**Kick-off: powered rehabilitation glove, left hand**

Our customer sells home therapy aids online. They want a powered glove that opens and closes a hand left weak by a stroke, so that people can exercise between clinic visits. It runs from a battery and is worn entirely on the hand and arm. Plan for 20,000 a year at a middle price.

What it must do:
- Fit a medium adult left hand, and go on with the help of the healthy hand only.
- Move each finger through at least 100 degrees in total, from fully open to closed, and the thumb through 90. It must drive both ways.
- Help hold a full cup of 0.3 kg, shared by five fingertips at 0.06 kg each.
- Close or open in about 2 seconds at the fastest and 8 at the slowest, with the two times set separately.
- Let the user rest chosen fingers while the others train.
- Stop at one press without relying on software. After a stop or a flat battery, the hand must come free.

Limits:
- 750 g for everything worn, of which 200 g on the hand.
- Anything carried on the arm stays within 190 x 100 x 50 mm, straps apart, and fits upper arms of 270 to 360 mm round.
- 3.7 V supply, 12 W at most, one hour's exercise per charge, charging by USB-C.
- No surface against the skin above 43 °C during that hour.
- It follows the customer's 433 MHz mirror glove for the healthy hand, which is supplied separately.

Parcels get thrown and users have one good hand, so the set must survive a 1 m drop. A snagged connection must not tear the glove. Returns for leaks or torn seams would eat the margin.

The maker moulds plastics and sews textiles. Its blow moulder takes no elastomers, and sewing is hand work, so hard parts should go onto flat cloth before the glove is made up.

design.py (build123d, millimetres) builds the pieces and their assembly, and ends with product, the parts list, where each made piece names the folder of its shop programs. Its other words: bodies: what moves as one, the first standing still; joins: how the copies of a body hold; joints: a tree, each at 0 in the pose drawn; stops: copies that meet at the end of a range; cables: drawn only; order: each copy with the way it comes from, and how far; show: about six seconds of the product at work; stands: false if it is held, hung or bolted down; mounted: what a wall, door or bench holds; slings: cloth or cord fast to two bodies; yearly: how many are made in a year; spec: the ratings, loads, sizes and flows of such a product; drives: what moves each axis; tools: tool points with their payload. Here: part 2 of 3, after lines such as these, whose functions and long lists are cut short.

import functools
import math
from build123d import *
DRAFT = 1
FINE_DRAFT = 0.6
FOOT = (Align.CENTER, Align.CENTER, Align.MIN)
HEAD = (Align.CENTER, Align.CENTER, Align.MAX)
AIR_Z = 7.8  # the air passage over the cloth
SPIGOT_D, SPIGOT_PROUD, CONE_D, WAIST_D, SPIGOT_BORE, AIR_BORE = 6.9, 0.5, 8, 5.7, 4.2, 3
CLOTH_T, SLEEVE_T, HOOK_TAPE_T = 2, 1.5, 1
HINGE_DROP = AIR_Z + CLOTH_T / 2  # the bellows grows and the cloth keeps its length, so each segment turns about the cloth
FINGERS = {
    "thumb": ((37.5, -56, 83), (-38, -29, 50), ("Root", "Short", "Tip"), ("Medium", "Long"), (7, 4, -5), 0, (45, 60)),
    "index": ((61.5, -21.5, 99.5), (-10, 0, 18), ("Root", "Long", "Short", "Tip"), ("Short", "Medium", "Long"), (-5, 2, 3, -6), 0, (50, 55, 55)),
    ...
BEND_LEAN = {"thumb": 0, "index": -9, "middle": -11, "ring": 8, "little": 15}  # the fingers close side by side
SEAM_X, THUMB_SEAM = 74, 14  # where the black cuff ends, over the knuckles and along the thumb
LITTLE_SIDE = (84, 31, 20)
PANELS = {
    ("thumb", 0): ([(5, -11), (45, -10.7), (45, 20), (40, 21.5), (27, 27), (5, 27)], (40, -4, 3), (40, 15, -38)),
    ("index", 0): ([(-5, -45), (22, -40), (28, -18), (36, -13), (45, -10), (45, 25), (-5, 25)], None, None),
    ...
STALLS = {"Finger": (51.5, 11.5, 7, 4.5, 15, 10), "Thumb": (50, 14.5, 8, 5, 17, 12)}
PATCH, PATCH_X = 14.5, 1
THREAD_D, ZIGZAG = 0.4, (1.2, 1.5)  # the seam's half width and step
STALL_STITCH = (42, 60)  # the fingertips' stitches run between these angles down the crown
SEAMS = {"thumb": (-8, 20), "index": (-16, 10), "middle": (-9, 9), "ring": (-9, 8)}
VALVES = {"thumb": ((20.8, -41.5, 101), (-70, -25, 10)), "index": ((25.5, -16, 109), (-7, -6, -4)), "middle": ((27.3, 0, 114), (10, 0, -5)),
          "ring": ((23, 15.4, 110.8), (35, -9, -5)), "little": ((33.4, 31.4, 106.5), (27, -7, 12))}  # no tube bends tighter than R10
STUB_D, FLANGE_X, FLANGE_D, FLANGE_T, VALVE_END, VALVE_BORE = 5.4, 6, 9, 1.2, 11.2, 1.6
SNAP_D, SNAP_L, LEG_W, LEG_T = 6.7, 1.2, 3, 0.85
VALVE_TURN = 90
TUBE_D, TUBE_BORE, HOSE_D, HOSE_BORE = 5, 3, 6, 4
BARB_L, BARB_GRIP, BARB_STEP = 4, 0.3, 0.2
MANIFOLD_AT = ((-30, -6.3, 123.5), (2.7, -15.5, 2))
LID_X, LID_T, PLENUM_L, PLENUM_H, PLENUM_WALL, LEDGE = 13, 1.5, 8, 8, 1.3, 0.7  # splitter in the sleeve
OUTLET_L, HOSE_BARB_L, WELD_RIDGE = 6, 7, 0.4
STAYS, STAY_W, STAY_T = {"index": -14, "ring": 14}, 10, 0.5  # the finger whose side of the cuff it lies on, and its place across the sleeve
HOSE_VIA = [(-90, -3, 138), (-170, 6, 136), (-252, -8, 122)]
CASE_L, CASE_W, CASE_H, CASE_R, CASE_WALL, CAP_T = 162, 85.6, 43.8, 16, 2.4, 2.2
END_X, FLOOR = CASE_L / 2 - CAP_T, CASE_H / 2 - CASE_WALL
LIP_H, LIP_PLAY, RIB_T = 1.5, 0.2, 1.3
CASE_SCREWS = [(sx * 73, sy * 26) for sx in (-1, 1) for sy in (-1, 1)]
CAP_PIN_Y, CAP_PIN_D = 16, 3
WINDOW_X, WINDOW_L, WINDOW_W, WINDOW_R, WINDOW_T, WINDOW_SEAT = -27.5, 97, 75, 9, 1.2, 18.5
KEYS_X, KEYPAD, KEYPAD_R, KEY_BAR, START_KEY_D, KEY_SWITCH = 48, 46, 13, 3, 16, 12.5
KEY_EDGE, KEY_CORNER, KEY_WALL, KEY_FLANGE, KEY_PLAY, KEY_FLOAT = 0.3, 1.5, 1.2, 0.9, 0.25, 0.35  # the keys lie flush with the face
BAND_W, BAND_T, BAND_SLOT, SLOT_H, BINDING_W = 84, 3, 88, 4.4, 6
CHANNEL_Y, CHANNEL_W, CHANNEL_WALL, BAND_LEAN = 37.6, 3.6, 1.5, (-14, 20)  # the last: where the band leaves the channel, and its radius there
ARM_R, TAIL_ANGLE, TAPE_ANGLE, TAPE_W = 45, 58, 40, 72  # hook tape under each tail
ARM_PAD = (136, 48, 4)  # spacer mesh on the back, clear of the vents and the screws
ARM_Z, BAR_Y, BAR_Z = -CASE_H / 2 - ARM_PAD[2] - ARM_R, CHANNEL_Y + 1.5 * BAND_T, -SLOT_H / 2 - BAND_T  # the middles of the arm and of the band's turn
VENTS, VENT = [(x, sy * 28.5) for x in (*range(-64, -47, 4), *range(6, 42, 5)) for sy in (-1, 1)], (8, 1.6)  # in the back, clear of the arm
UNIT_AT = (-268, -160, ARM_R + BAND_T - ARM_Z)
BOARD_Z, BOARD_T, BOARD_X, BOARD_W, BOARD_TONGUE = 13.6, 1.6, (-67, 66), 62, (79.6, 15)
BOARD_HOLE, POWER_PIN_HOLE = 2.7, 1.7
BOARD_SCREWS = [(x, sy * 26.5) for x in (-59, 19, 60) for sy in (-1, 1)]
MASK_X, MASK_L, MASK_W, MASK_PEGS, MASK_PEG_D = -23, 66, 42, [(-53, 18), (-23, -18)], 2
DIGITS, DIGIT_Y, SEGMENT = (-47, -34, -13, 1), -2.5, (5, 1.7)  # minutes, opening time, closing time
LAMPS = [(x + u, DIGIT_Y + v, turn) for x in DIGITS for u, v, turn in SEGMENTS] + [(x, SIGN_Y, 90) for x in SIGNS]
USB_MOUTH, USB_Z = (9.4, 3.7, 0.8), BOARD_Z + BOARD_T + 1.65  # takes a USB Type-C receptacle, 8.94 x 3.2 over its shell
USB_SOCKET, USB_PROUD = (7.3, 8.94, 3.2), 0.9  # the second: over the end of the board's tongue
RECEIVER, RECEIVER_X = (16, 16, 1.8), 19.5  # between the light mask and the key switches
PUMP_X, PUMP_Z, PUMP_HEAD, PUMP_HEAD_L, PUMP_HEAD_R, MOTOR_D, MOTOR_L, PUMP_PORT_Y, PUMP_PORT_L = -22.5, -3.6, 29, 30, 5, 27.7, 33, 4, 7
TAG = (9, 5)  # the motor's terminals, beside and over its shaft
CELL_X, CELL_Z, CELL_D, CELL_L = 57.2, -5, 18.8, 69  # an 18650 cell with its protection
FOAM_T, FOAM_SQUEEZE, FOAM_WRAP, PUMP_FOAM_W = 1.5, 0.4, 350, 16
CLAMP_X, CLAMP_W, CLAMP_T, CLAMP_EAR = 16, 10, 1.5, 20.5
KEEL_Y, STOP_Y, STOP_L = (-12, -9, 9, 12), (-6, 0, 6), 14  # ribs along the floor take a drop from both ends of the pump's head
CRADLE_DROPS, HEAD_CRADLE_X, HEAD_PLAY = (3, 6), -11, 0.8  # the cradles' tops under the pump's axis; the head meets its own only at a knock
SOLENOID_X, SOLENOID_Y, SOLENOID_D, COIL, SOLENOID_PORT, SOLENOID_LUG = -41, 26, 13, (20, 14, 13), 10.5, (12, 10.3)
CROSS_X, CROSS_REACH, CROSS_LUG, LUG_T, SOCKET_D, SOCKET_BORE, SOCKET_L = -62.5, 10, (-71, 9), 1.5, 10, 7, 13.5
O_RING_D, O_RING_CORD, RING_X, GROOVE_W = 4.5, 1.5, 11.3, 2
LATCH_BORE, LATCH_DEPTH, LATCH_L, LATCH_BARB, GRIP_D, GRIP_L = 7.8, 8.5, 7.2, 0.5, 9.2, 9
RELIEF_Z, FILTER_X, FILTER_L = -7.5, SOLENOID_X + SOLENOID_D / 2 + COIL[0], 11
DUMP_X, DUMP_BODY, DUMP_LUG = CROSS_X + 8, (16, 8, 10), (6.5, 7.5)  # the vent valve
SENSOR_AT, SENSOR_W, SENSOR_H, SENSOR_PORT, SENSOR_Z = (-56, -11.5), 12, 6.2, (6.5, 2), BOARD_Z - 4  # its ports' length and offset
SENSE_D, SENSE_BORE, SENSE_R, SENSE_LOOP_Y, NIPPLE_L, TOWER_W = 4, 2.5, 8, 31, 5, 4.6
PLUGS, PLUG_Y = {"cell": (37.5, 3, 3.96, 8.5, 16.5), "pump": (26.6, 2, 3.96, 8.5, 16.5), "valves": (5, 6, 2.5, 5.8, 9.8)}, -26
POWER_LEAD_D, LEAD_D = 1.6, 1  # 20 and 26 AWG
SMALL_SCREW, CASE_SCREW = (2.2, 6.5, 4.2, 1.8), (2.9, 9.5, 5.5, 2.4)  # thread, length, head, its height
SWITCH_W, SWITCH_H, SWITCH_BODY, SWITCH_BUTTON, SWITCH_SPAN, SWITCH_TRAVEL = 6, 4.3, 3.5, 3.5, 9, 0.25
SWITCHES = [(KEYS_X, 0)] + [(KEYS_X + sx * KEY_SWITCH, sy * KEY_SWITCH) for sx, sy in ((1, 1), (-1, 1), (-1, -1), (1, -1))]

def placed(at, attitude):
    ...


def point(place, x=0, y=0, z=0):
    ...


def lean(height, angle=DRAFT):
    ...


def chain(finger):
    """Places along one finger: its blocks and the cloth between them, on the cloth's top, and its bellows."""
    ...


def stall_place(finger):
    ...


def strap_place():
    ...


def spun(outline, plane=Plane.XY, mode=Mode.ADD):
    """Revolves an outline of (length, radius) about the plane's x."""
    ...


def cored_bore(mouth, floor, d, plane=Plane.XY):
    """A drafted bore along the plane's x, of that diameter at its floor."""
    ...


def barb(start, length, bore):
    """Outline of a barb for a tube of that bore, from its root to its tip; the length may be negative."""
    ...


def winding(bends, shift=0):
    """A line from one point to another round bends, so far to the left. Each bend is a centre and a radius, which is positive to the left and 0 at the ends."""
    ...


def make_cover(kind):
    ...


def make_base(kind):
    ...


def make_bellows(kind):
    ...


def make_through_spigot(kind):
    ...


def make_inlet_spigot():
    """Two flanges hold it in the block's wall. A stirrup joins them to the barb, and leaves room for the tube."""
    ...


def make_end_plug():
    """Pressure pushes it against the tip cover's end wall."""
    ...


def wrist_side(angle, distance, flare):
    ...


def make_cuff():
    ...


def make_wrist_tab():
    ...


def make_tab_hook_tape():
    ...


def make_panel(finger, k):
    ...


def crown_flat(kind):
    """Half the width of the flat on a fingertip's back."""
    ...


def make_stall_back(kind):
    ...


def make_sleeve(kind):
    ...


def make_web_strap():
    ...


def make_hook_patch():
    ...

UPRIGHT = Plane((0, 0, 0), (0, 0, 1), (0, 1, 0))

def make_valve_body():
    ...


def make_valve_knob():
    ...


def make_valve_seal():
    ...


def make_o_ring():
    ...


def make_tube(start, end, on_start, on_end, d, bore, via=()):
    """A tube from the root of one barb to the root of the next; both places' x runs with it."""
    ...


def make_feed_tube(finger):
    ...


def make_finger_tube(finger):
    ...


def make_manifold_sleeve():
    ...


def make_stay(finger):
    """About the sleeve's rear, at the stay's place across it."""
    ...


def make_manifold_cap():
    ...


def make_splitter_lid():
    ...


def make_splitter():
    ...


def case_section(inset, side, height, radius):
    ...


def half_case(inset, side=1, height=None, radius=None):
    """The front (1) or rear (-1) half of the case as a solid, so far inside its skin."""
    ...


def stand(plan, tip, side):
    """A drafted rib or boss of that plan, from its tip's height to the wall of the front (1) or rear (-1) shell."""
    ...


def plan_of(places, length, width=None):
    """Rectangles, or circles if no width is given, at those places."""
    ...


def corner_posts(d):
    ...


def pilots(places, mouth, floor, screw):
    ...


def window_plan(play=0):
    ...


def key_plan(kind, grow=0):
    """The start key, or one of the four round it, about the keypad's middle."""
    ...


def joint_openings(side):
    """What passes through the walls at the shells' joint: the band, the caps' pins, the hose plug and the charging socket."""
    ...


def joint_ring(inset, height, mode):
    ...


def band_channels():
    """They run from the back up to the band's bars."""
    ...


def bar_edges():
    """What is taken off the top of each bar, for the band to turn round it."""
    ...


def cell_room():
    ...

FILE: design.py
def make_front_shell():
    board_top = BOARD_Z + BOARD_T
    with BuildPart() as shell:
        add(half_case(0))
        add(half_case(CASE_WALL, 1, WINDOW_SEAT, CASE_R - 1.5), mode=Mode.SUBTRACT)
        add(split(half_case(CASE_WALL), Plane.YZ.offset(KEYS_X - KEYPAD / 2 - KEY_FLANGE - 0.5), mode=Mode.PRIVATE), mode=Mode.SUBTRACT)
        joint_ring((CASE_WALL - LIP_PLAY) / 2, LIP_H + 0.2, Mode.SUBTRACT)
        add(stand(plan_of([(x + math.copysign(5, x), y) for x, y in CASE_SCREWS], 6, RIB_T), LIP_H + 0.2, 1))
        add(stand(plan_of(CASE_SCREWS, 2 * CASE_SCREW[0]), 0, 1))
        add(stand(plan_of(BOARD_SCREWS, 4.8), board_top, 1))
        add(stand(plan_of([(CELL_X, sy * (BOARD_W / 2 + 1.5)) for sy in (-1, 1)], 12, RIB_T), CELL_Z + CELL_D / 2 - 1.5, 1) - cell_room())
        add(stand(plan_of([(0, sy * (CHANNEL_Y - (CHANNEL_W + CHANNEL_WALL) / 2)) for sy in (-1, 1)], BAND_SLOT + 2 * CHANNEL_WALL, CHANNEL_WALL), 0.1, 1))  # walls round the band
        add(stand(plan_of([(sx * (BAND_SLOT + CHANNEL_WALL) / 2, sy * (CHANNEL_Y + 1)) for sx in (-1, 1) for sy in (-1, 1)], CHANNEL_WALL - 0.2, 2 * CHANNEL_W), 0.3, 1))
        with BuildPart(mode=Mode.SUBTRACT):  # the window's seat
            extrude(window_plan(0.2), CASE_H)
            add(half_case(WINDOW_T + 0.05), mode=Mode.SUBTRACT)
        with BuildSketch(Plane.XY.offset(WINDOW_SEAT)):
            with Locations((MASK_X, 0)):
                RectangleRounded(MASK_L - 4, MASK_W - 4, 2)
            with Locations((KEYS_X, 0)):
                add(key_plan("Start", KEY_PLAY))
                with PolarLocations(0, 4):
                    add(key_plan("Corner", KEY_PLAY))
        extrude(amount=2 * CASE_WALL, mode=Mode.SUBTRACT)
        add(joint_openings(1), mode=Mode.SUBTRACT)
        pilots(CASE_SCREWS, 0, WINDOW_SEAT - 1, CASE_SCREW)
        pilots(BOARD_SCREWS, board_top, BOARD_Z + SMALL_SCREW[1] + 0.6, SMALL_SCREW)
    return shell.part


def screw_wells():
    with BuildPart(mode=Mode.PRIVATE) as wells:
        with Locations([(x, y, -CASE_WALL) for x, y in CASE_SCREWS]):
            Cone(CASE_SCREW[2] / 2 + 0.25 + lean(FLOOR, FINE_DRAFT), CASE_SCREW[2] / 2 + 0.25, FLOOR, align=HEAD)
    return wells.part


def lug_places():
    """The screws of the solenoids, the vent valve and the air cross."""
    return ([(SOLENOID_X + SOLENOID_LUG[0], sy * (SOLENOID_Y - SOLENOID_LUG[1])) for sy in (1, -1)] + [(DUMP_X + DUMP_LUG[0], DUMP_LUG[1])]
            + [(CROSS_LUG[0], sy * CROSS_LUG[1]) for sy in (1, -1)])


def head_room():
    side = PUMP_HEAD + 2 * HEAD_PLAY
    with BuildPart(mode=Mode.PRIVATE) as room:
        with BuildSketch(Plane.YZ.offset(PUMP_X)) as section:
            with Locations((0, PUMP_Z)):
                Trapezoid(side + 2 * lean(side, FINE_DRAFT), side, 90 - FINE_DRAFT, rotation=180)
            fillet(section.vertices(), PUMP_HEAD_R + HEAD_PLAY)
        extrude(amount=PUMP_HEAD_L)
    return room.part


def make_rear_shell():
    ears, bulkhead = [(CLAMP_X, sy * CLAMP_EAR) for sy in (-1, 1)], (BAND_SLOT + CHANNEL_WALL) / 2
    cradles, inner = [CLAMP_X + k * (PUMP_FOAM_W - 1) / 2 for k in (-1, 1)], CHANNEL_Y - CHANNEL_W / 2 - CHANNEL_WALL
    with BuildPart() as shell:
        add(half_case(0, -1))
        add(half_case(CASE_WALL, -1), mode=Mode.SUBTRACT)
        joint_ring((CASE_WALL + LIP_PLAY) / 2, LIP_H, Mode.ADD)
        add(stand(corner_posts(8.8), 0, -1))
        add(stand(plan_of([(0, sy * (inner + 5)) for sy in (-1, 1)], BAND_SLOT + 2 * CHANNEL_WALL, 10), 0, -1))  # bars and walls of the band's channels
        add(stand(plan_of([(HEAD_CRADLE_X, 0)], RIB_T, 2 * inner + 1), PUMP_Z - CRADLE_DROPS[0], -1) - head_room())  # the pump's cradles run from wall to wall
        with BuildPart():  # two for its motor; its head bears on the first, and the keels back that up
            for x, drop in zip(cradles, CRADLE_DROPS):
                add(stand(plan_of([(x, 0)], RIB_T, 2 * inner + 1), PUMP_Z - drop, -1))
            add(stand(plan_of([((cradles[0] + bulkhead) / 2, y) for y in KEEL_Y], bulkhead - cradles[0], RIB_T), PUMP_Z - 7, -1))
            with Locations((cradles[0] - RIB_T, 0, PUMP_Z)):
                Cylinder(MOTOR_D / 2 + FOAM_T - FOAM_SQUEEZE, 2 * MOTOR_L, rotation=(0, 90, 0), align=FOOT, mode=Mode.SUBTRACT)
        add(stand(plan_of([(PUMP_X - 0.4 - STOP_L / 2, y) for y in STOP_Y], STOP_L, RIB_T), PUMP_Z - 6, -1))
        add(stand(plan_of([(bulkhead, 0)], RIB_T, 2 * inner + 1), 2, -1))  # a bulkhead between the motor and the cell
        add(stand(plan_of([(CELL_X - 0.5, sy * 17) for sy in (-1, 1)], CELL_D + 4.5, RIB_T), CELL_Z - 4, -1) - cell_room())
        add(stand(plan_of([(CELL_X, sy * (CELL_L / 2 + 4.3)) for sy in (-1, 1)], RIB_T, 8), CELL_Z + 2, -1))
        add(stand(plan_of([(SOLENOID_X + x, sy * SOLENOID_Y) for x in (8.5, 23) for sy in (-1, 1)], RIB_T, COIL[1] - 4), -COIL[2] / 2, -1))
        add(stand(plan_of([(FILTER_X + FILTER_L + 2.3, SOLENOID_Y)], 4, RIB_T), 0, -1))  # an end stop for the filter
        add(stand(plan_of(ears, 4.6), PUMP_Z, -1))
        add(stand(plan_of(lug_places(), 4.4), -LUG_T / 2, -1))
        add(stand(plan_of([(x - 4, y) for x, y in lug_places()[-2:]], 6, RIB_T), -LUG_T, -1))  # the cross's posts are tied to the end wall
        add([band_channels(), bar_edges(), joint_openings(-1)], mode=Mode.SUBTRACT)
        for x, length, y, width in ((0, BAND_SLOT + 4 * CHANNEL_WALL, 0, CASE_W), (0, CASE_L, 0, 2 * CAP_PIN_Y + CAP_PIN_D + 0.2)):  # no lip at the openings
            with BuildPart(mode=Mode.SUBTRACT):
                with Locations((x, y)):
                    Box(length, width, LIP_H, align=FOOT)
                Box(2 * (END_X - CASE_WALL) - 0.2, CASE_W - 2 * CASE_WALL - 0.2, LIP_H, align=FOOT, mode=Mode.SUBTRACT)
        add(screw_wells(), mode=Mode.SUBTRACT)
        with Locations(CASE_SCREWS):
            Cylinder(CASE_SCREW[0] / 2 + 0.2, CASE_WALL, align=HEAD, mode=Mode.SUBTRACT)
        with BuildSketch(Plane.XY.offset(CASE_WALL - FLOOR)):
            with Locations(VENTS):
                SlotOverall(*VENT, rotation=90)
        extrude(amount=-2 * CASE_WALL, mode=Mode.SUBTRACT)
        pilots(ears, PUMP_Z, 1 - FLOOR, SMALL_SCREW)
        pilots(lug_places(), -LUG_T / 2, 2 - FLOOR, SMALL_SCREW)
    return shell.part


def make_end_cap(kind):
    """Drawn at the key end; the hose cap is turned round. Each is glued to one shell, and lets the other lift off."""
    rear, front = (END_X - lean(CASE_H) * glued for glued in (kind == "Hose", kind == "Charging"))
    with BuildPart() as cap:
        with BuildSketch(Plane.YZ.offset(END_X - lean(CASE_H / 2))):
            add([case_section(0, side, CASE_H / 2, CASE_R) for side in (-1, 1)])
        extrude(amount=CAP_T + lean(CASE_H / 2))
        fillet(cap.faces().sort_by(Axis.X)[-1].edges(), 1.2)
        with BuildSketch(Plane.XZ):
            Polygon((0, -CASE_H), (rear, -CASE_H), (END_X, 0), (front, CASE_H), (0, CASE_H), align=None)
        extrude(amount=CASE_W, both=True, mode=Mode.SUBTRACT)
        with BuildSketch(Plane.YZ.offset(END_X)):
            with GridLocations(2 * CAP_PIN_Y, 0, 2, 1):
                Circle(CAP_PIN_D / 2)
        extrude(amount=-CASE_WALL)
        with BuildSketch(Plane.YZ.offset(END_X)):
            if kind == "Hose":
                Circle(GRIP_D / 2 + 0.3)
            else:
                with Locations((0, USB_Z)):
                    RectangleRounded(*USB_MOUTH)
        extrude(amount=CAP_T + 1, both=True, mode=Mode.SUBTRACT)
        if kind == "Charging":  # room for the board's tongue
            with Locations((BOARD_TONGUE[0] + 0.25, 0, BOARD_Z + BOARD_T / 2)):
                Box(CAP_T, BOARD_TONGUE[1] + 1, BOARD_T + 0.8, align=(Align.MAX, Align.CENTER, Align.CENTER), mode=Mode.SUBTRACT)
    return cap.part


def make_window():
    with BuildPart() as window:
        extrude(window_plan(), CASE_H)
        add(half_case(0), mode=Mode.INTERSECT)
        add(half_case(WINDOW_T), mode=Mode.SUBTRACT)
    return window.part


def make_key(kind):
    top, flange = CASE_H / 2, FLOOR - KEY_FLOAT - 1
    with BuildPart() as key:
        with BuildSketch(Plane.XY.offset(flange)):
            add(key_plan(kind))
        extrude(amount=top - KEY_EDGE - flange, taper=DRAFT)
        extrude(key.faces().sort_by(Axis.Z)[-1], KEY_EDGE, taper=45)
        with BuildSketch(Plane.XY.offset(flange)):
            add(key_plan(kind, KEY_FLANGE))
        extrude(amount=1)
        with BuildSketch(Plane.XY.offset(flange)):
            add(key_plan(kind, -KEY_WALL))
        extrude(amount=top - KEY_WALL - flange, taper=DRAFT, mode=Mode.SUBTRACT)
        with Locations((0, 0, top - KEY_WALL) if kind == "Start" else (KEY_SWITCH, KEY_SWITCH, top - KEY_WALL)):
            Cylinder(1.1, top - KEY_WALL - (BOARD_Z + BOARD_T + SWITCH_H), align=HEAD)
    return key.part


def make_light_mask():
    with BuildPart() as mask:
        with BuildSketch():
            with Locations((MASK_X, 0)):
                RectangleRounded(MASK_L, MASK_W, 2)
            with Locations([Location((x, y), turn) for x, y, turn in LAMPS]):
                RectangleRounded(*SEGMENT, 0.4, mode=Mode.SUBTRACT)
        extrude(amount=WINDOW_SEAT - BOARD_Z - BOARD_T - 0.2)
        with Locations(MASK_PEGS):
            Cylinder(MASK_PEG_D / 2 - 0.1, BOARD_T, align=HEAD)
    return mask.part


def board_outline():
    (start, end), (tip, tongue) = BOARD_X, BOARD_TONGUE
    half = [(start, BOARD_W / 2), (end, BOARD_W / 2), (end, tongue / 2 + 8), (end + 8, tongue / 2), (tip, tongue / 2)]
    return [(x, -y) for x, y in half] + half[::-1]


def pole_x(plug, pole):
    x, poles, pitch, *_ = PLUGS[plug]
    return x + ((poles - 1) / 2 - pole) * pitch


def make_board():
    with BuildPart() as board:
        with BuildSketch():
            Polygon(*board_outline(), align=None)
            with Locations(BOARD_SCREWS):
                Circle(BOARD_HOLE / 2, mode=Mode.SUBTRACT)
            with Locations(MASK_PEGS):
                Circle(MASK_PEG_D / 2, mode=Mode.SUBTRACT)
            with Locations([(pole_x(plug, pole), PLUG_Y) for plug in ("cell", "pump") for pole in range(PLUGS[plug][1])]):
                Circle(POWER_PIN_HOLE / 2, mode=Mode.SUBTRACT)
        extrude(amount=BOARD_T)
    return board.part


def make_pump_clamp():
    inner = MOTOR_D / 2 + FOAM_T - FOAM_SQUEEZE
    with BuildPart() as clamp:
        with BuildSketch(Plane.YZ):
            Circle(inner + CLAMP_T)
            Rectangle(2 * CLAMP_EAR + 7, 2 * CLAMP_T + 1)
            Circle(inner, mode=Mode.SUBTRACT)
        extrude(amount=CLAMP_W / 2, both=True)
        with BuildSketch():
            RectangleRounded(CLAMP_W, 2 * CLAMP_EAR + 7, 2)
        extrude(amount=MOTOR_D / 2 + 2 * CLAMP_T, taper=DRAFT, mode=Mode.INTERSECT)
        with GridLocations(0, 2 * CLAMP_EAR, 1, 2):
            Cylinder(SMALL_SCREW[0] / 2 + 0.2, 4 * CLAMP_T, mode=Mode.SUBTRACT)
    return clamp.part


def make_wrap(d, width, thickness=FOAM_T, angle=FOAM_WRAP):
    """A strip rolled from the top round a can that lies along x."""
    with BuildPart() as wrap:
        with BuildSketch(Plane.XZ):
            with Locations((0, d / 2)):
                Rectangle(width, thickness, align=(Align.CENTER, Align.MIN))
        revolve(axis=Axis.X, revolution_arc=angle)
    return wrap.part


def cross_riser():
    """The upright bore of the air cross, which all its branches meet."""
    seat = (TUBE_D - BARB_GRIP) / 2
    with BuildPart(mode=Mode.PRIVATE) as bore:
        spun([(RELIEF_Z, 0), (RELIEF_Z, seat + 0.05), (RELIEF_Z + BARB_L, seat), (RELIEF_Z + BARB_L, AIR_BORE / 2), (AIR_BORE, AIR_BORE / 2 - 0.1), (AIR_BORE, VALVE_BORE / 2 + 0.3), (SENSOR_Z + 1, VALVE_BORE / 2 + 0.2), (SENSOR_Z + 1, 0)], UPRIGHT)
    return Pos(CROSS_X) * bore.part

def make_air_cross():
    """Hose socket, with branches to both solenoids, the vent valve (ahead), the relief valve (below) and the pressure sensor (above)."""
    mouth, deep = CASE_WALL - END_X + 0.15, lambda depth: depth - END_X
    room, nipple_root = LATCH_BORE / 2 + LATCH_BARB + 0.1, CROSS_X + TOWER_W / 2
    sideways, raised, seat = Plane((CROSS_X, 0, 0), (0, 1, 0), (0, 0, 1)), Plane((0, 0, SENSOR_Z)), (TUBE_D - BARB_GRIP) / 2
    with BuildPart() as cross:
        spun([(mouth, 0), (mouth, room + 1.2), (deep(5.5), room + 1.2), (deep(6.5), SOCKET_D / 2), (deep(SOCKET_L + 0.5), SOCKET_D / 2), (deep(SOCKET_L + 2), 3.6), (DUMP_X, 3.5), (DUMP_X, 0)])
        with BuildSketch():
            with Locations((CROSS_LUG[0], 0)):
                RectangleRounded(6, 2 * CROSS_LUG[1] + 6, 2)
            with Locations(lug_places()[-2:]):
                Circle(SMALL_SCREW[0] / 2 + 0.15, mode=Mode.SUBTRACT)
        extrude(amount=LUG_T / 2, both=True)
        shoulder = CROSS_REACH - BARB_L
        half = [(shoulder, STUB_D / 2), *barb(shoulder, BARB_L, TUBE_BORE), (CROSS_REACH, 0)]
        spun([(-x, r) for x, r in half[::-1]] + half, sideways)
        with Locations((CROSS_X, 0)):
            Cone(3.4, 3.5, -RELIEF_Z, align=HEAD)
        with BuildSketch():
            with Locations((CROSS_X, 0)):
                Rectangle(TOWER_W, TOWER_W)
        extrude(amount=SENSOR_Z + TOWER_W / 2, taper=FINE_DRAFT)
        spun([(CROSS_X, 0), (CROSS_X, SENSE_BORE / 2 + 0.35), (nipple_root + NIPPLE_L - 1, SENSE_BORE / 2 + 0.25), (nipple_root + NIPPLE_L, SENSE_BORE / 2 - 0.05), (nipple_root + NIPPLE_L, 0)], raised)
        add(cross_riser(), mode=Mode.SUBTRACT)
        cored_bore(nipple_root + NIPPLE_L, CROSS_X, 1.1, raised)
        for side in (-1, 1):
            cored_bore(side * CROSS_REACH, 0, VALVE_BORE, sideways)
        cored_bore(DUMP_X, DUMP_X - BARB_L, 2 * seat)
        cored_bore(DUMP_X, CROSS_X, VALVE_BORE + 0.4)
        spun([(mouth, 0), (mouth, room + 0.05), (deep(5), room), (deep(5.7), LATCH_BORE / 2 + 0.05), (deep(LATCH_DEPTH), LATCH_BORE / 2), (deep(LATCH_DEPTH + 0.9), SOCKET_BORE / 2),
              (deep(SOCKET_L + 0.2), SOCKET_BORE / 2), (deep(SOCKET_L + 0.8), VALVE_BORE / 2 + 0.25), (CROSS_X, VALVE_BORE / 2 + 0.2), (CROSS_X, 0)], mode=Mode.SUBTRACT)
    return cross.part


def make_hose_plug():
    """Its shoulder is at x = 0; the nose goes into the socket."""
    body, nose, groove, catch = LATCH_BORE / 2 - 0.1, SOCKET_BORE / 2 - 0.1, O_RING_D / 2 + 0.08, CASE_WALL + 0.15
    grips = [p for x in (-GRIP_L, -GRIP_L / 2 - 0.75, -1.5) for p in ((x, 3.7), (x, GRIP_D / 2), (x + 1.5, GRIP_D / 2), (x + 1.5, 3.7))]
    along = (Align.MIN, Align.CENTER, Align.CENTER)
    with BuildPart() as plug:
        spun([(-GRIP_L - HOSE_BARB_L, 0), *barb(-GRIP_L, -HOSE_BARB_L, HOSE_BORE)[::-1], *grips[:-1], (0, body), (LATCH_DEPTH - 0.3, body), (LATCH_DEPTH + 0.3, nose),
              (RING_X - GROOVE_W / 2, nose), (RING_X - GROOVE_W / 2, groove), (RING_X + GROOVE_W / 2, groove), (RING_X + GROOVE_W / 2, nose), (SOCKET_L - 0.4, nose), (SOCKET_L, nose - 0.3), (SOCKET_L, 0)])
        with GridLocations(0, 2 * (body - LEG_T - 0.75) + SOCKET_D, 1, 2):
            Box(LATCH_L, SOCKET_D, SOCKET_D, align=along, mode=Mode.SUBTRACT)
        with BuildPart():  # two legs, rooted at the nose
            spun([(0.6, 0), (0.6, body), (catch, body), (catch + 0.35, body + LATCH_BARB), (catch + 0.7, body + LATCH_BARB), (catch + 1.9, body), (LATCH_L, body), (LATCH_L, 0)])
            with BuildSketch(Plane.YZ):
                with GridLocations(2 * (body - LEG_T) + SOCKET_D, 0, 2, 1):
                    Rectangle(SOCKET_D, LEG_W)
            extrude(amount=LATCH_L, mode=Mode.INTERSECT)
        cored_bore(SOCKET_L, -GRIP_L - HOSE_BARB_L, VALVE_BORE + 0.2)
    return plug.part


def band_line(shift=0):
    """The arm band's middle in (y, z): from one tail over its bar, round the arm and over the other bar."""
    arm, tail, (low, radius) = Vector(0, ARM_Z), ARM_R + 1.5 * BAND_T + HOOK_TAPE_T, BAND_LEAN
    end = arm + Vector(tail, -BINDING_W).rotate(Axis.Z, -TAIL_ANGLE)
    half = [(end, 0), (arm, tail), (Vector(BAR_Y, BAR_Z), BAR_Y - CHANNEL_Y), (Vector(CHANNEL_Y + radius, low), radius)]
    return winding(half + [(arm, -ARM_R - BAND_T / 2)] + [(Vector(-at.X, at.Y), turn) for at, turn in half[::-1]], shift)


def make_arm_band():
    left, right = band_line(BAND_T / 2), band_line(-BAND_T / 2)
    with BuildPart() as band:
        with BuildSketch(Plane.YZ):
            with BuildLine():
                add([left, right])
                for end in (0, 1):
                    Line(left @ end, right @ end)
            make_face()
        extrude(amount=BAND_W / 2, both=True)
    return band.part


def make_arm_pad():
    with BuildPart() as mesh:
        with BuildSketch():
            RectangleRounded(*ARM_PAD[:2], 6)
        extrude(amount=ARM_PAD[2])
    return mesh.part


# ---- Bought units


def nipple(start, length):
    """Outline of a bought unit's port for the 5 x 3 tube."""
    return [(start, 0), *barb(start, length, TUBE_BORE), (start + length, 0)]


def make_pump():
    """Head at x = 0, ports toward -x on the shells' joint."""
    back = PUMP_HEAD_L + MOTOR_L
    with BuildPart() as pump:
        for start, end in ((0, 5), (5.6, 9), (9.6, PUMP_HEAD_L)):  # port cover, valve plate, crank case
            with BuildSketch(Plane.YZ.offset(start)):
                RectangleRounded(PUMP_HEAD, PUMP_HEAD, PUMP_HEAD_R)
            extrude(amount=end - start)
        spun([(0, 0), (0, MOTOR_D / 2), (back - 0.8, MOTOR_D / 2), (back, MOTOR_D / 2 - 0.8), (back, 4.5), (back + 2.5, 4.5), (back + 2.5, 0)])
        with BuildSketch(Plane.YZ):
            with GridLocations(PUMP_HEAD - 7, PUMP_HEAD - 7, 2, 2):
                Circle(2)
        extrude(amount=-1.5)
        for side in (-1, 1):
            port = Plane((0, side * PUMP_PORT_Y, -PUMP_Z))
            spun(nipple(0, -PUMP_PORT_L), port)
            spun([(3, 0), (3, 1), (-PUMP_PORT_L, 1), (-PUMP_PORT_L, 0)], port, Mode.SUBTRACT)
            with Locations((back + 1, side * TAG[0], TAG[1])):
                Box(2, 2, 0.6)
    return pump.part


def lug(x, y):
    """A valve's foot, with the hole for its screw at that place."""
    with BuildSketch() as plate:
        with Locations((x, y - math.copysign(1.5, y))):
            RectangleRounded(6, 9, 2)
        with Locations((x, y)):
            Circle(SMALL_SCREW[0] / 2 + 0.2, mode=Mode.SUBTRACT)
    extrude(plate.sketch, LUG_T / 2, both=True)


def make_vent_valve():
    """Its port is toward -x."""
    with BuildPart() as valve:
        Box(*DUMP_BODY, align=(Align.MIN, Align.CENTER, Align.CENTER))
        chamfer(valve.edges().filter_by(Axis.X), 1)
        spun([(-BARB_L, 0.9), (-BARB_L, 1.35), (-2, 1.7), (-2, 1.55), (0, 1.55), (0, 0.9)])
        lug(*DUMP_LUG)
    return valve.part


def make_solenoid_valve():
    """Common port toward -y, glove port toward -x, room port toward +x."""
    head, (coil, wide, high) = SOLENOID_D / 2 - 0.5, COIL
    with BuildPart() as valve:
        spun([(-head, 0), (-head, SOLENOID_D / 2), (head + coil, SOLENOID_D / 2 - 0.5), (head + coil, 1.5), (head + coil + 5, 1.5), (head + coil + 5, 0)])
        spun(nipple(-head, head - SOLENOID_PORT))
        spun([(0, 0), (0, STUB_D / 2), (SOLENOID_PORT - BARB_L, STUB_D / 2), *nipple(SOLENOID_PORT - BARB_L, BARB_L)[1:]], Plane((0, 0, 0), (0, -1, 0), (0, 0, 1)))
        with BuildSketch(Plane.XZ):  # the steel yoke round the coil
            with Locations((head + coil / 2, 0)):
                Rectangle(coil, high)
                Rectangle(coil - 2.4, high - 2.4, mode=Mode.SUBTRACT)
        extrude(amount=wide / 2, both=True)
        lug(SOLENOID_LUG[0], -SOLENOID_LUG[1])
        Cylinder(0.9, SOLENOID_PORT, rotation=(0, -90, 0), align=FOOT, mode=Mode.SUBTRACT)
        Cylinder(0.9, SOLENOID_PORT, rotation=(90, 0, 0), align=FOOT, mode=Mode.SUBTRACT)
        with Locations((head + coil + 5, 0)):
            Cylinder(0.9, 6, rotation=(0, -90, 0), align=FOOT, mode=Mode.SUBTRACT)
    return valve.part


def make_relief_valve():
    with BuildPart() as valve:
        spun([(-BARB_L, 0.9), (-BARB_L, 1.35), (-2, 1.7), (-2, 1.55), (0, 1.55), (0, 4), (9, 4), (9, 3), (11, 3), (11, 0), (0, 0), (0, 0.9)])
    return valve.part


def make_inlet_filter():
    with BuildPart() as cap:
        spun([(0, 1.47), (0, 3.5), (FILTER_L - 1, 3.5), (FILTER_L, 2.5), (FILTER_L, 0), (6, 0), (6, 1.47)])
    return cap.part


def make_cell():
    with BuildPart() as cell:
        Cylinder(CELL_D / 2, CELL_L, rotation=(0, 90, 0))
        chamfer(cell.edges().filter_by(GeomType.CIRCLE), 0.6)
    return cell.part


def make_pressure_sensor():
    """It hangs under z = 0, its ports toward -x; the one at +y is open to the room."""
    (length, apart), root = SENSOR_PORT, -SENSOR_W / 2
    with BuildPart() as sensor:
        Box(SENSOR_W, SENSOR_W, SENSOR_H, align=HEAD)
        for side in (-1, 1):
            spun([(root, 0.5), (root, 1.2), (root - 3.5, 1.2), (root - 3.5, 1.5), (root - length, 1.2), (root - length, 0.5)], Plane((0, side * apart, SENSOR_Z - BOARD_Z)))
    return sensor.part


def make_port_seal():
    with BuildPart() as seal:
        spun([(0, TUBE_BORE / 2), (0, TUBE_D / 2), (BARB_L, TUBE_D / 2), (BARB_L, TUBE_BORE / 2)], UPRIGHT)
    return seal.part


def make_header(plug):
    """It hangs under z = 0, its poles along x and the wall for the plug's latch toward -y."""
    _, poles, pitch, wide, high = PLUGS[plug]
    with BuildPart() as header:
        Box((poles - 1) * pitch + 4, wide, high / 5, align=HEAD)
        with Locations((0, -wide / 2)):
            Box((poles - 1) * pitch + 2, 1, 0.6 * high, align=(Align.CENTER, Align.MIN, Align.MAX))
    return header.part


def make_lead_plug(plug):
    _, poles, pitch, wide, high = PLUGS[plug]
    with BuildPart() as housing:
        with Locations((0, 0, -high / 5)):
            Box((poles - 1) * pitch + 3.9, wide - 2.04, 0.8 * high, align=HEAD)
    return housing.part


def make_switch_body():
    with BuildPart() as body:
        Box(SWITCH_W, SWITCH_W, SWITCH_BODY, align=FOOT)
        with GridLocations(0, 4.5, 1, 2):
            Box(SWITCH_SPAN, 0.7, 0.3, align=FOOT)
        with Locations((0, 0, SWITCH_BODY)):
            Cylinder(SWITCH_BUTTON / 2 + 0.1, 0.8 + SWITCH_TRAVEL, align=HEAD, mode=Mode.SUBTRACT)
    return body.part


def make_switch_button():
    with BuildPart() as button:
        with Locations((0, 0, SWITCH_H)):
            Cylinder(SWITCH_BUTTON / 2, SWITCH_H - SWITCH_BODY + 0.8, align=HEAD)
    return button.part


def make_usb_socket():
    """It lies on z = 0, its mouth at x = 0."""
    length, wide, high = USB_SOCKET
    with BuildPart() as receptacle:
        for wall, deep, mode in ((0, length, Mode.ADD), (0.3, length - 1.3, Mode.SUBTRACT)):
            with BuildSketch(Plane.YZ):
                with Locations((0, high / 2)):
                    RectangleRounded(wide - 2 * wall, high - 2 * wall, 1.25 - wall)
            extrude(amount=-deep, mode=mode)
        with Locations((-1, 0, high / 2)):
            Box(length - 2, 6.7, 0.7, align=(Align.MAX, Align.CENTER, Align.CENTER))
    return receptacle.part


def make_radio_receiver():
    with BuildPart() as receiver:
        Box(*RECEIVER, align=FOOT)
    return receiver.part


def make_screw(size):
    d, length, head, height = size
    with BuildPart() as screw:
        spun([(-length, 0), (-length, 0.2), (0.8 * d - length, d / 2), (0, d / 2), (0, head / 2), (0.55 * height, head / 2), (height, head / 3), (height, 0)], UPRIGHT)
        with Locations((0, 0, height)):
            for turn in (0, 90):
                Box(head / 2, d / 5, height / 2, rotation=(0, 0, turn), align=HEAD, mode=Mode.SUBTRACT)
    return screw.part


def make_flat_tube(corners, radius, d=TUBE_D, bore=TUBE_BORE):
    """A tube along those corners in plan, with bends of that radius."""
    with BuildPart() as tube:
        with BuildLine() as way:
            FilletPolyline(*corners, radius=radius)
        with BuildSketch(Plane(corners[0], z_dir=Vector(corners[1]) - Vector(corners[0]))):
            Circle(d / 2)
            Circle(bore / 2, mode=Mode.SUBTRACT)
        sweep(path=way.wire())
    return tube.part


def make_pump_tube():
    tip = SOLENOID_Y - SOLENOID_PORT
    return make_flat_tube([(SOLENOID_X, tip + BARB_L), (SOLENOID_X, PUMP_PORT_Y), (PUMP_X, PUMP_PORT_Y)], tip - PUMP_PORT_Y)


def make_line_tube():
    return make_flat_tube([(SOLENOID_X - SOLENOID_D / 2 + 0.5, SOLENOID_Y), (CROSS_X, SOLENOID_Y), (CROSS_X, CROSS_REACH - BARB_L)], SOLENOID_X - SOLENOID_PORT - CROSS_X)


def make_sensor_tube():
    """It lies in a loop under the board, long enough for the front shell to lie open beside the rear one."""
    start, root, y = CROSS_X + TOWER_W / 2, SENSOR_AT[0] + SENSOR_W / 2, SENSOR_AT[1] + SENSOR_PORT[1]
    out = start + NIPPLE_L + SENSE_R - 1
    back = out + 2 * SENSE_R + 1
    return make_flat_tube([(start, 0), (out, 0), (out, SENSE_LOOP_Y), (back, SENSE_LOOP_Y), (back, y), (root, y)], SENSE_R, SENSE_D, SENSE_BORE)


def unit_place():
    return Pos(UNIT_AT) * Rot(Z=-90)


def make_hose():
    return make_tube(placed(*MANIFOLD_AT) * Pos(-1) * Rot(Z=180), unit_place() * Pos(-END_X - GRIP_L - HOSE_BARB_L), LID_X + 1, HOSE_BARB_L, HOSE_D, HOSE_BORE, HOSE_VIA)


# ---- Assembly

BLOCKS = [(f, k, kind) for f in FINGERS for k, kind in enumerate(FINGERS[f][2])]
FOLDS = [(f, k, kind) for f in FINGERS for k, kind in enumerate(FINGERS[f][3])]
STALL_KIND = {f: "Thumb" if f == "thumb" else "Finger" for f in FINGERS}


def on_blocks(piece, kinds, height=0):
    return [chain(f)[0][k] * Pos(0, 0, height) * piece for f, k, kind in BLOCKS if kind in kinds]


def between_blocks(kind):
    piece = make_bellows(kind)
    return [chain(f)[2][k] * piece for f, k, other in FOLDS if other == kind]


def panel_on(finger, k):
    return chain(finger)[1][k] * make_panel(finger, k)


def on_tips(piece, kind, height=0):
    return [stall_place(f) * Pos(0, 0, height) * piece for f in FINGERS if STALL_KIND[f] == kind]


if __name__ == "__main__":
    valves, manifold, unit = [placed(*v) for v in VALVES.values()], placed(*MANIFOLD_AT), unit_place()
    both, over, round_about = (Rot(), Rot(X=180)), Rot(X=180), Rot(Z=180)
    on_board, under_board = unit * Pos(0, 0, BOARD_Z + BOARD_T), unit * Pos(0, 0, BOARD_Z)
    cell, socket = unit * Pos(CELL_X, 0, CELL_Z) * Rot(Z=90), unit * Pos(-END_X)
    valve_body, knob, valve_seal = make_valve_body(), make_valve_knob(), make_valve_seal()
    solenoid, pump_tube, line_tube, corner_key = make_solenoid_valve(), make_pump_tube(), make_line_tube(), make_key("Corner")
    switch, button = make_switch_body(), make_switch_button()
    small_screw, case_screw, port_seal = make_screw(SMALL_SCREW), make_screw(CASE_SCREW), make_port_seal()
    plugs = {name: under_board * Pos(x, PLUG_Y) for name, (x, *_) in PLUGS.items()}
    tape, on_tail = make_wrap(2 * (ARM_R + BAND_T), TAPE_W, HOOK_TAPE_T, TAPE_ANGLE), Pos(0, 0, ARM_Z) * Rot(X=90 + TAIL_ANGLE - TAPE_ANGLE)
    assembly = Compound(children=[
        make_cuff(),  # Cuff-1
        make_wrist_tab(),  # Wrist tab-1
        strap_place() * make_web_strap(),  # Web strap-1
        strap_place() * Pos(PATCH_X) * make_hook_patch(),  # Hook patch-1
        make_tab_hook_tape(),  # Tab hook tape-1
        panel_on("thumb", 0),  # Thumb knuckle panel-1
        panel_on("index", 0),  # Index knuckle panel-1
        panel_on("middle", 0),  # Middle knuckle panel-1
        panel_on("ring", 0),  # Ring knuckle panel-1
        panel_on("little", 0),  # Little knuckle panel-1
        panel_on("index", 1),  # Index finger panel-1
        panel_on("middle", 1),  # Middle finger panel-1
        panel_on("ring", 1),  # Ring finger panel-1
        *on_tips(make_stall_back("Thumb"), "Thumb"),  # Thumb tip panel
        *on_tips(make_stall_back("Finger"), "Finger"),  # Finger tip panel
        *on_tips(make_sleeve("Thumb"), "Thumb", -STALLS["Thumb"][3]),  # Thumb sleeve
        *on_tips(make_sleeve("Finger"), "Finger", -STALLS["Finger"][3]),  # Finger sleeve
        *on_blocks(make_base("Root"), ["Root"]),  # Root base
        *on_blocks(make_base("Long"), ["Long"]),  # Long base
        *on_blocks(make_base("Short"), ["Short"]),  # Short base
        *on_blocks(make_base("Tip"), ["Tip"]),  # Tip base
        *on_blocks(make_cover("Root"), ["Root"]),  # Root cover
        *on_blocks(make_cover("Long"), ["Long"]),  # Long cover
        *on_blocks(make_cover("Short"), ["Short"]),  # Short cover
        *on_blocks(make_cover("Tip"), ["Tip"]),  # Tip cover
        *on_blocks(make_inlet_spigot(), ["Root"], AIR_Z),  # Inlet spigot
        *on_blocks(make_through_spigot("Long"), ["Long"], AIR_Z),  # Long spigot
        *on_blocks(make_through_spigot("Short"), ["Short"], AIR_Z),  # Short spigot
        *on_blocks(make_end_plug(), ["Tip"], AIR_Z),  # End plug
        *between_blocks("Short"),  # Short bellows
        *between_blocks("Medium"),  # Medium bellows
        *between_blocks("Long"),  # Long bellows
        *[place * valve_body for place in valves],  # Valve body
        *[place * knob for place in valves],  # Valve knob
        *[place * valve_seal for place in valves],  # Valve seal
        make_finger_tube("thumb"),  # Thumb tube-1
        make_finger_tube("index"),  # Index tube-1
        make_finger_tube("middle"),  # Middle tube-1
        make_finger_tube("ring"),  # Ring tube-1
        make_finger_tube("little"),  # Little tube-1
        make_feed_tube("thumb"),  # Thumb feed tube-1
        make_feed_tube("index"),  # Index feed tube-1
        make_feed_tube("middle"),  # Middle feed tube-1
        make_feed_tube("ring"),  # Ring feed tube-1
        make_feed_tube("little"),  # Little feed tube-1
        manifold * make_manifold_sleeve(),  # Manifold sleeve-1
        manifold * make_manifold_cap(),  # Manifold cap-1
        manifold * make_splitter(),  # Splitter-1
        manifold * make_splitter_lid(),  # Splitter lid-1
        manifold * Pos(0, STAYS["index"]) * make_stay("index"),  # Index stay-1
        manifold * Pos(0, STAYS["ring"]) * make_stay("ring"),  # Ring stay-1
        make_hose(),  # Hose-1
        socket * Rot(X=90) * make_hose_plug(),  # Hose plug-1
        socket * Pos(RING_X) * Rot(Y=90) * make_o_ring(),  # Plug O-ring-1
        unit * make_rear_shell(),  # Rear shell-1
        unit * make_front_shell(),  # Front shell-1
        unit * round_about * make_end_cap("Hose"),  # Hose end cap-1
        unit * make_end_cap("Charging"),  # Charging end cap-1
        unit * make_window(),  # Window-1
        unit * Pos(KEYS_X) * make_key("Start"),  # Start stop key-1
        *[unit * Pos(KEYS_X) * Rot(Z=90 * k) * corner_key for k in range(4)],  # Setting key
        unit * Pos(0, 0, -CASE_H / 2 - ARM_PAD[2]) * make_arm_pad(),  # Arm pad-1
        unit * make_arm_band(),  # Arm band-1
        *[unit * side * on_tail * tape for side in (Rot(), round_about)],  # Hook tape
        under_board * make_board(),  # Main board-1
        on_board * make_light_mask(),  # Light mask-1
        *[on_board * Pos(at) * switch for at in SWITCHES],  # Key switch
        *[on_board * Pos(at) * button for at in SWITCHES],  # Key switch button
        on_board * Pos(BOARD_TONGUE[0] + USB_PROUD) * make_usb_socket(),  # USB socket-1
        on_board * Pos(RECEIVER_X) * make_radio_receiver(),  # Radio receiver-1
        under_board * Pos(SENSOR_AT) * round_about * make_pressure_sensor(),  # Pressure sensor-1
        plugs["cell"] * make_header("cell"),  # Cell header-1
        plugs["cell"] * make_lead_plug("cell"),  # Cell plug-1
        plugs["pump"] * make_header("pump"),  # Pump header-1
        plugs["pump"] * make_lead_plug("pump"),  # Pump plug-1
        plugs["valves"] * make_header("valves"),  # Lead header-1
        plugs["valves"] * make_lead_plug("valves"),  # Lead plug-1
        unit * Pos(PUMP_X, 0, PUMP_Z) * make_pump(),  # Pump-1
        unit * Pos(CLAMP_X, 0, PUMP_Z) * make_wrap(MOTOR_D, PUMP_FOAM_W),  # Pump foam-1
        unit * Pos(CLAMP_X, 0, PUMP_Z) * make_pump_clamp(),  # Pump clamp-1
        cell * make_cell(),  # Battery-1
        cell * Rot(X=60) * make_wrap(CELL_D, CELL_L),  # Battery foam-1
        unit * Pos(SOLENOID_X, SOLENOID_Y) * solenoid,  # Vacuum solenoid-1
        unit * over * Pos(SOLENOID_X, SOLENOID_Y) * solenoid,  # Pressure solenoid-1
        *[unit * side * pump_tube for side in both],  # Pump tube
        *[unit * side * line_tube for side in both],  # Line tube
        unit * make_air_cross(),  # Air cross-1
        unit * Pos(0, 0, SENSOR_Z) * make_sensor_tube(),  # Sensor tube-1
        unit * Pos(CROSS_X, 0, RELIEF_Z) * port_seal,  # Port seal-1
        unit * Pos(DUMP_X - BARB_L) * Rot(Y=90) * port_seal,  # Port seal-2
        unit * Pos(CROSS_X, 0, RELIEF_Z) * Rot(Y=90) * make_relief_valve(),  # Relief valve-1
        unit * Pos(DUMP_X) * make_vent_valve(),  # Vent solenoid-1
        unit * Pos(FILTER_X, SOLENOID_Y) * make_inlet_filter(),  # Inlet filter-1
        *[unit * Pos(CLAMP_X, sy * CLAMP_EAR, PUMP_Z + CLAMP_T + 0.5) * small_screw for sy in (-1, 1)],  # Mounting screw
        *[unit * Pos(x, y, LUG_T / 2) * small_screw for x, y in lug_places()],  # Mounting screw
        *[under_board * Pos(at) * over * small_screw for at in BOARD_SCREWS],  # Mounting screw
        *[unit * Pos(x, y, -CASE_WALL) * over * case_screw for x, y in CASE_SCREWS],  # Case screw
    ])


# ---- The product's pieces, joints and order of assembly


def copies(name, count):
    return [f"{name}-{k + 1}" for k in range(count)]


def numbered(items, name_of):
    """The copy's name for each (finger, k), counted as the assembly counts them."""
    names, seen = {}, []
    for f, k, kind in items:
        seen.append(name_of(kind))
        names[f, k] = f"{seen[-1]}-{seen.count(seen[-1])}"
    return names


def xyz(vector):
    return [round(v, 3) for v in vector]


def put(names, way=None, travel=30):
    names = [names] if isinstance(names, str) else names
    return {"put": names, "from": xyz(way), "travel": travel} if way else {"put": names}


def built(group, steps, way, travel=30):
    return [{"group": group, "steps": steps}, put("@" + group, way, travel)]


def made(material, finish, *names, **more):
    return {name: {"folder": name.lower().replace(" ", "_"), "material": material, "finish": finish, **more} for name in names}


def bought(what, material, finish, *names, **more):
    return {name: {"bought": what, "material": material, "finish": finish, **more} for name in names}


COVER = numbered(BLOCKS, lambda kind: f"{kind} cover")
BASE = numbered(BLOCKS, lambda kind: f"{kind} base")
SPIGOT = numbered(BLOCKS, lambda kind: {"Root": "Inlet spigot", "Tip": "End plug"}.get(kind, f"{kind} spigot"))
FOLD = numbered(FOLDS, lambda kind: f"{kind} bellows")
TIPS = [(f, len(FINGERS[f][3]) - 1, STALL_KIND[f]) for f in FINGERS]
SLEEVE = numbered(TIPS, lambda kind: f"{kind} sleeve")
PANEL = {(f, k): f"{f.title()} {('knuckle', 'finger')[k]} panel-1" for f, k in PANELS} | numbered(TIPS, lambda kind: f"{kind} tip panel")
AXIS = {(f, k): f"{f} {'tip' if (f, k) in SLEEVE else ('knuckle', 'middle')[k]}" for f, k, _ in FOLDS}
LINK = {(f, k): f"{f} link {k}" if k else "hand" for f, k, _ in BLOCKS}
KEYS = ["Start stop key-1", *copies("Setting key", 4)]
REAR_SCREWS = 2 + len(lug_places())
MOUNTING_SCREWS = copies("Mounting screw", REAR_SCREWS + len(BOARD_SCREWS))
HEADERS, LEAD_PLUGS = ([f"{name} {part}-1" for name in ("Cell", "Pump", "Lead")] for part in ("header", "plug"))
SOLENOIDS = ["Vacuum solenoid-1", "Pressure solenoid-1"]
STAY = [f"{f.title()} stay-1" for f in STAYS]
KEY_NAMES = ["start", "closing", "opening", "mode", "time"]
U, M, UP = Plane(unit_place()), Plane(placed(*MANIFOLD_AT)), Vector(0, 0, 1)

# At +100 kPa a bellows pushes 10.3 N, 8.8 over the cloth. The torque is that of closing from straight: the folds take back half of it at the end of the
# range, and vacuum opens with half of it. Where the cloth gives, the lever grows to 19, down to the wearer's own joint, and the torque to 0.19 N m.
# The pump still gives 1.3 l/min at that pressure. The 13 axes share one air line
PRESSURE_BAR, FINGER_TORQUE, FINGER_SPEED = 1, 0.09, 55

bodies, joints, drives, slings, joins, flows = {"hand": ["Cuff-1"]}, [], [], [], [], []
for f, k, _ in FOLDS:
    place = chain(f)[2][k]
    bodies[LINK[f, k + 1]] = [COVER[f, k + 1], BASE[f, k + 1], SPIGOT[f, k + 1], FOLD[f, k], PANEL[f, k]]
    joints.append({"name": AXIS[f, k], "type": "hinge", "on": LINK[f, k], "moves": LINK[f, k + 1], "at": xyz(point(place, 0, 0, -HINGE_DROP)),
                   "axis": xyz(Plane(place * Rot(X=BEND_LEAN[f])).y_dir), "range": [0, FINGERS[f][6][k]], "flexes": FOLD[f, k]})
    drives.append({"joint": AXIS[f, k], "by": [SPIGOT[f, k], FOLD[f, k]], "rated": FINGER_TORQUE, "peak": FINGER_TORQUE, "speed": FINGER_SPEED})
    slings.append([PANEL[f, k], LINK[f, k], LINK[f, k + 1]])
    joins += [[FOLD[f, k], SPIGOT[f, k + j], "press"] for j in (0, 1)]  # cover and base also clamp each neck
    joins += [[PANEL[f, k], BASE[f, k + 1], "sew"], [PANEL[f, k], BASE[f, k] if k else "Cuff-1", "sew"]]
    joins += [[PANEL[f, k], PANEL[f, k - 1], "sew"]] if k else [[BASE[f, 0], "Cuff-1", "sew"]]
for (f, k), sleeve in SLEEVE.items():
    bodies[LINK[f, k + 1]].append(sleeve)
    slings.append([sleeve, LINK[f, k], LINK[f, k + 1]])
    joins += [[sleeve, PANEL[f, k - j], "sew"] for j in (0, 1)]
joins += [[COVER[at], BASE[at], "snap"] for at in COVER]
for n, f in enumerate(FINGERS, 1):
    valve, tube, feed = Plane(placed(*VALVES[f])), f"{f.title()} tube-1", f"{f.title()} feed tube-1"
    bodies[f"{f} knob"] = [f"Valve knob-{n}"]
    joints.append({"name": f"{f} valve", "type": "hinge", "on": "hand", "moves": f"{f} knob", "at": xyz(valve.origin), "axis": xyz(valve.z_dir),
                   "range": [0, VALVE_TURN], "holds_by": [f"Valve seal-{n}", f"Valve knob-{n}"]})
    joins += [[a, b, "press"] for a, b in ((tube, SPIGOT[f, 0]), (tube, f"Valve body-{n}"), (feed, f"Valve body-{n}"), (feed, "Splitter-1"))]
    joins += [[f"Valve knob-{n}", f"Valve body-{n}", "snap"], [f"Valve seal-{n}", f"Valve body-{n}", "press"]]
    flows.append({"of": "air", "bar": PRESSURE_BAR, "in": xyz(point(unit_place(), CROSS_X)), "out": xyz(chain(f)[2][-1].position),
                  "open": {f"{f} valve": 0}, "shut": {f"{f} valve": VALVE_TURN}, "bore": 1.2})
for n, (name, key, at) in enumerate(zip(KEY_NAMES, KEYS, SWITCHES), 1):
    bodies[f"{name} key"] = [key, f"Key switch button-{n}"]
    joints.append({"name": f"{name} key", "type": "slide", "on": "hand", "moves": f"{name} key", "at": xyz(point(unit_place(), *at, FLOOR)), "axis": [0, 0, -1],
                   "range": [0, SWITCH_TRAVEL], "holds_by": [f"Key switch-{n}", f"Key switch button-{n}"]})  # the key only rests on its button
    joins.append([f"Key switch-{n}", "Main board-1", "solder"])
joins += [
    # Tab and strap are sewn at their roots. Their free ends, and the tails of the arm band, hold by their hook tape
    ["Wrist tab-1", "Cuff-1", "sew"], ["Web strap-1", "Cuff-1", "sew"], ["Hook patch-1", "Web strap-1", "sew"], ["Tab hook tape-1", "Wrist tab-1", "sew"],
    *[[tape, "Arm band-1", "sew"] for tape in copies("Hook tape", 2)],
    ["Splitter-1", "Splitter lid-1", "weld"], ["Manifold cap-1", "Manifold sleeve-1", "glue"],
    *[[stay, end, "sew"] for stay in STAY for end in ("Cuff-1", "Manifold sleeve-1")],  # each loop is sewn shut round its bar
    ["Hose-1", "Splitter lid-1", "press"], ["Hose-1", "Hose plug-1", "press"], *[["Hose plug-1", shell, "snap"] for shell in ("Rear shell-1", "Front shell-1")],
    ["Window-1", "Front shell-1", "glue"], ["Hose end cap-1", "Rear shell-1", "glue"], ["Charging end cap-1", "Front shell-1", "glue"],
    ["Pump foam-1", "Pump-1", "glue"], ["Battery foam-1", "Battery-1", "glue"], ["Arm pad-1", "Rear shell-1", "glue"],  # self-adhesive
    ["Relief valve-1", "Port seal-1", "press"], ["Vent solenoid-1", "Port seal-2", "press"], *[[seal, "Air cross-1", "press"] for seal in copies("Port seal", 2)],
    ["Inlet filter-1", SOLENOIDS[0], "press"], *[["Sensor tube-1", end, "press"] for end in ("Air cross-1", "Pressure sensor-1")],
    *[[f"{tube}-{n}", other, "press"] for n in (1, 2) for tube, end in (("Pump tube", "Pump-1"), ("Line tube", "Air cross-1")) for other in (end, SOLENOIDS[n - 1])],
    *[[part, "Main board-1", "solder"] for part in ("Pressure sensor-1", "USB socket-1", "Radio receiver-1", *HEADERS)],
]

# The bases are tacked to the flat blanks, in a template, before the glove is made up
order = built("cuff", [put("Cuff-1"), *[put(BASE[f, 0], Plane(chain(f)[0][0]).z_dir) for f in FINGERS]], None)
order += built("tab", [put("Wrist tab-1"), put("Tab hook tape-1", -wrist_side(*LITTLE_SIDE).z_dir, 10)], Vector(0, 1, -0.3))
for f, k, _ in FOLDS:
    order += built(f"{AXIS[f, k]} panel", [put(PANEL[f, k]), put(BASE[f, k + 1], Plane(chain(f)[0][k + 1]).z_dir)], Plane(chain(f)[1][k]).x_dir, 40)
order += [put(sleeve, -Plane(chain(f)[1][k]).z_dir, 20) for (f, k), sleeve in SLEEVE.items()]
# The strap is sewn on flat, with its patch, and drawn round the thumb's web by the wearer
order += [{"put": ["Web strap-1"], "in_place": "wound"}, put("Hook patch-1", -Plane(strap_place()).x_dir)]

for f in FINGERS:
    seats, steps = [Plane(seat) for seat in chain(f)[0]], [put(SPIGOT[f, 0])]
    for k, place in enumerate(chain(f)[2]):
        steps += [put(FOLD[f, k], seats[k].x_dir, 12), put(SPIGOT[f, k + 1], Plane(place).x_dir, 12)]
    order += built(f"{f} chain", steps[:-1], seats[1].z_dir)
    order += [put(SPIGOT[f, len(seats) - 1], seats[-1].x_dir, 12), *[put(COVER[f, k], seat.z_dir) for k, seat in enumerate(seats)]]
# The feed tubes go on the splitter's barbs in the open, and the sleeve, with its stays threaded and tacked, over their free ends. Then each gets its valve.
# The stays are sewn to the opened cuff with the valves held aside, and the valves pushed into the fingers' tubes
feeds = [f"{f.title()} feed tube-1" for f in FINGERS]
harness = [put("Splitter-1"), put("Splitter lid-1", -M.x_dir), *[put(feed, M.x_dir, 10) for feed in feeds],
           *built("sleeve", [put("Manifold sleeve-1"), {"put": STAY, "in_place": "threaded"}], M.x_dir, 60), put("Manifold cap-1", -M.x_dir)]
for n, f in enumerate(FINGERS, 1):
    valve = Plane(placed(*VALVES[f]))
    plug = [put(f"Valve knob-{n}"), put(f"Valve seal-{n}", -valve.z_dir, 15)]
    harness += built(f"{f} valve", [put(f"Valve body-{n}"), *built(f"{f} plug", plug, valve.z_dir, 20)], valve.x_dir, 6)
    order.append(put(f"{f.title()} tube-1", -Plane(chain(f)[0][0]).x_dir, 12))
order += [*built("harness", harness, -M.x_dir, 10), put("Hose-1", -M.x_dir), *built("hose plug", [put("Hose plug-1"), put("Plug O-ring-1", U.x_dir, 10)], U.x_dir)]

air_set = [put("Air cross-1"), put("Port seal-1", -UP, 10), put("Relief valve-1", -UP, 10), put("Port seal-2", U.x_dir, 10), put("Vent solenoid-1", U.x_dir, 10),
           put("Line tube-1", U.y_dir, 10), put("Line tube-2", -U.y_dir, 10),
           *built("vacuum valve", [put(SOLENOIDS[0]), put("Pump tube-1", -U.y_dir, 10), put("Inlet filter-1", U.x_dir, 10)], U.x_dir),
           *built("pressure valve", [put(SOLENOIDS[1]), put("Pump tube-2", U.y_dir, 10)], U.x_dir),
           *built("pump", [put("Pump-1"), put("Pump foam-1", U.x_dir, 40)], U.x_dir, 60)]
board = [put("Main board-1"), put([*copies("Key switch", 5), *copies("Key switch button", 5), "USB socket-1", "Radio receiver-1"], UP, 10), put(["Pressure sensor-1", *HEADERS], -UP, 10), put("Light mask-1", UP, 10)]
# The front lies on its face along the rear shell's -y edge. The three plugs and the sensor's tube go on there, from above, and it is shut like a book
front = [put("Front shell-1"), put("Window-1", UP), put(KEYS, -UP), *built("board", board, -UP, 40), put(MOUNTING_SCREWS[REAR_SCREWS:], -UP),
         put("Charging end cap-1", U.x_dir), put(LEAD_PLUGS, -UP, 15)]
order += built("control unit", [
    put("Rear shell-1"), *built("air set", air_set, UP, 50), put("Pump clamp-1", UP), put(MOUNTING_SCREWS[:REAR_SCREWS], UP), put("Sensor tube-1", U.x_dir, 8),
    *built("battery", [put("Battery-1"), put("Battery foam-1", U.y_dir, 80)], UP, 40),
    put("Hose end cap-1", -U.x_dir), *built("front", front, UP, 40), put(copies("Case screw", len(CASE_SCREWS)), -UP, 40),
    put("Arm pad-1", -UP)], U.x_dir, 20)
# The band is sewn flat, with its hook tapes, and threaded through the closed case
order += [{"put": ["Arm band-1"], "in_place": "threaded"}, put(copies("Hook tape", 2), U.x_dir, BAND_W)]


def in_unit(d, finish, way):
    """A cable through (point, direction) pairs in the unit."""
    return {"d": d, "finish": finish, "through": [["hand", xyz(U.from_local_coords(at)), xyz(U.from_local_coords(to) - U.origin)] for at, to in way]}


def lead(colour, plug, pole, *way):
    """From a pole of a plug under the board to its terminal."""
    start = ((pole_x(plug, pole), PLUG_Y, BOARD_Z - PLUGS[plug][4]), (0, 0, -1))
    return in_unit(LEAD_D if plug == "valves" else POWER_LEAD_D, f"{colour} plastic", [start, *way])


def band_seam(x, d, shift):
    """A cord along the arm band."""
    stations = [(edge, t) for edge in band_line(shift).order_edges() for t in ((0, 0.25, 0.5, 0.75) if edge.geom_type == GeomType.CIRCLE else (0,))]
    stations.append((stations[-1][0], 1))
    return in_unit(d, "#26262a fabric", [((x, (edge @ t).X, (edge @ t).Y), (0, (edge % t).X, (edge % t).Y)) for edge, t in stations])


def stitching(place, points, ways, body="hand"):
    plane = Plane(place)
    return {"d": THREAD_D, "finish": "#d06a14 fabric", "through": [[body, xyz(plane.from_local_coords(at)), xyz(plane.from_local_coords(to) - plane.origin)] for at, to in zip(points, ways)]}


def zigzag(finger):
    span, (start, end), (half, step) = chain(finger)[1][0], SEAMS[finger], ZIGZAG
    seam = lambda y: THUMB_SEAM if finger == "thumb" else (SEAM_X - point(span, 0, y).X) / Plane(span).x_dir.X
    points = [(seam(start + k * step) + half * (-1) ** k, start + k * step, 0) for k in range(int((end - start) / step) + 1)]
    return stitching(span, points, [(0, 1, 0)] * len(points))


def stall_seam(finger, k, kind):
    """Overcast stitches along both sides of a fingertip and round its end."""
    (length, half, radius, *_), step = STALLS[kind], ZIGZAG[1]
    side, turns = [n * step for n in range(1, int((length - half) / step) + 1)], round(math.pi * half / step)
    stations = [Pos(x) * Rot(Z=-90) for x in side] + [Pos(length - half) * Rot(Z=180 * n / turns - 90) for n in range(1, turns)] + [Pos(x) * Rot(Z=90) for x in side[::-1]]
    points = [point(station * Pos(crown_flat(kind), 0, -radius) * Rot(Y=STALL_STITCH[n % 2]), z=radius) for n, station in enumerate(stations)]
    return stitching(stall_place(finger), points, [Plane(station).y_dir for station in stations], LINK[finger, k + 1])


def box_stitch():
    half, top = PATCH / 2, HOOK_TAPE_T + CLOTH_T
    sides = [Plane(Pos(PATCH_X, 0, top) * Rot(Z=90 * k)) for k in range(5)]
    points = [side.from_local_coords((x, -half)) for side in sides for x in (1.2 - half, half - 1.2)]
    return stitching(strap_place(), points[:-1], [side.x_dir for side in sides for _ in range(2)])
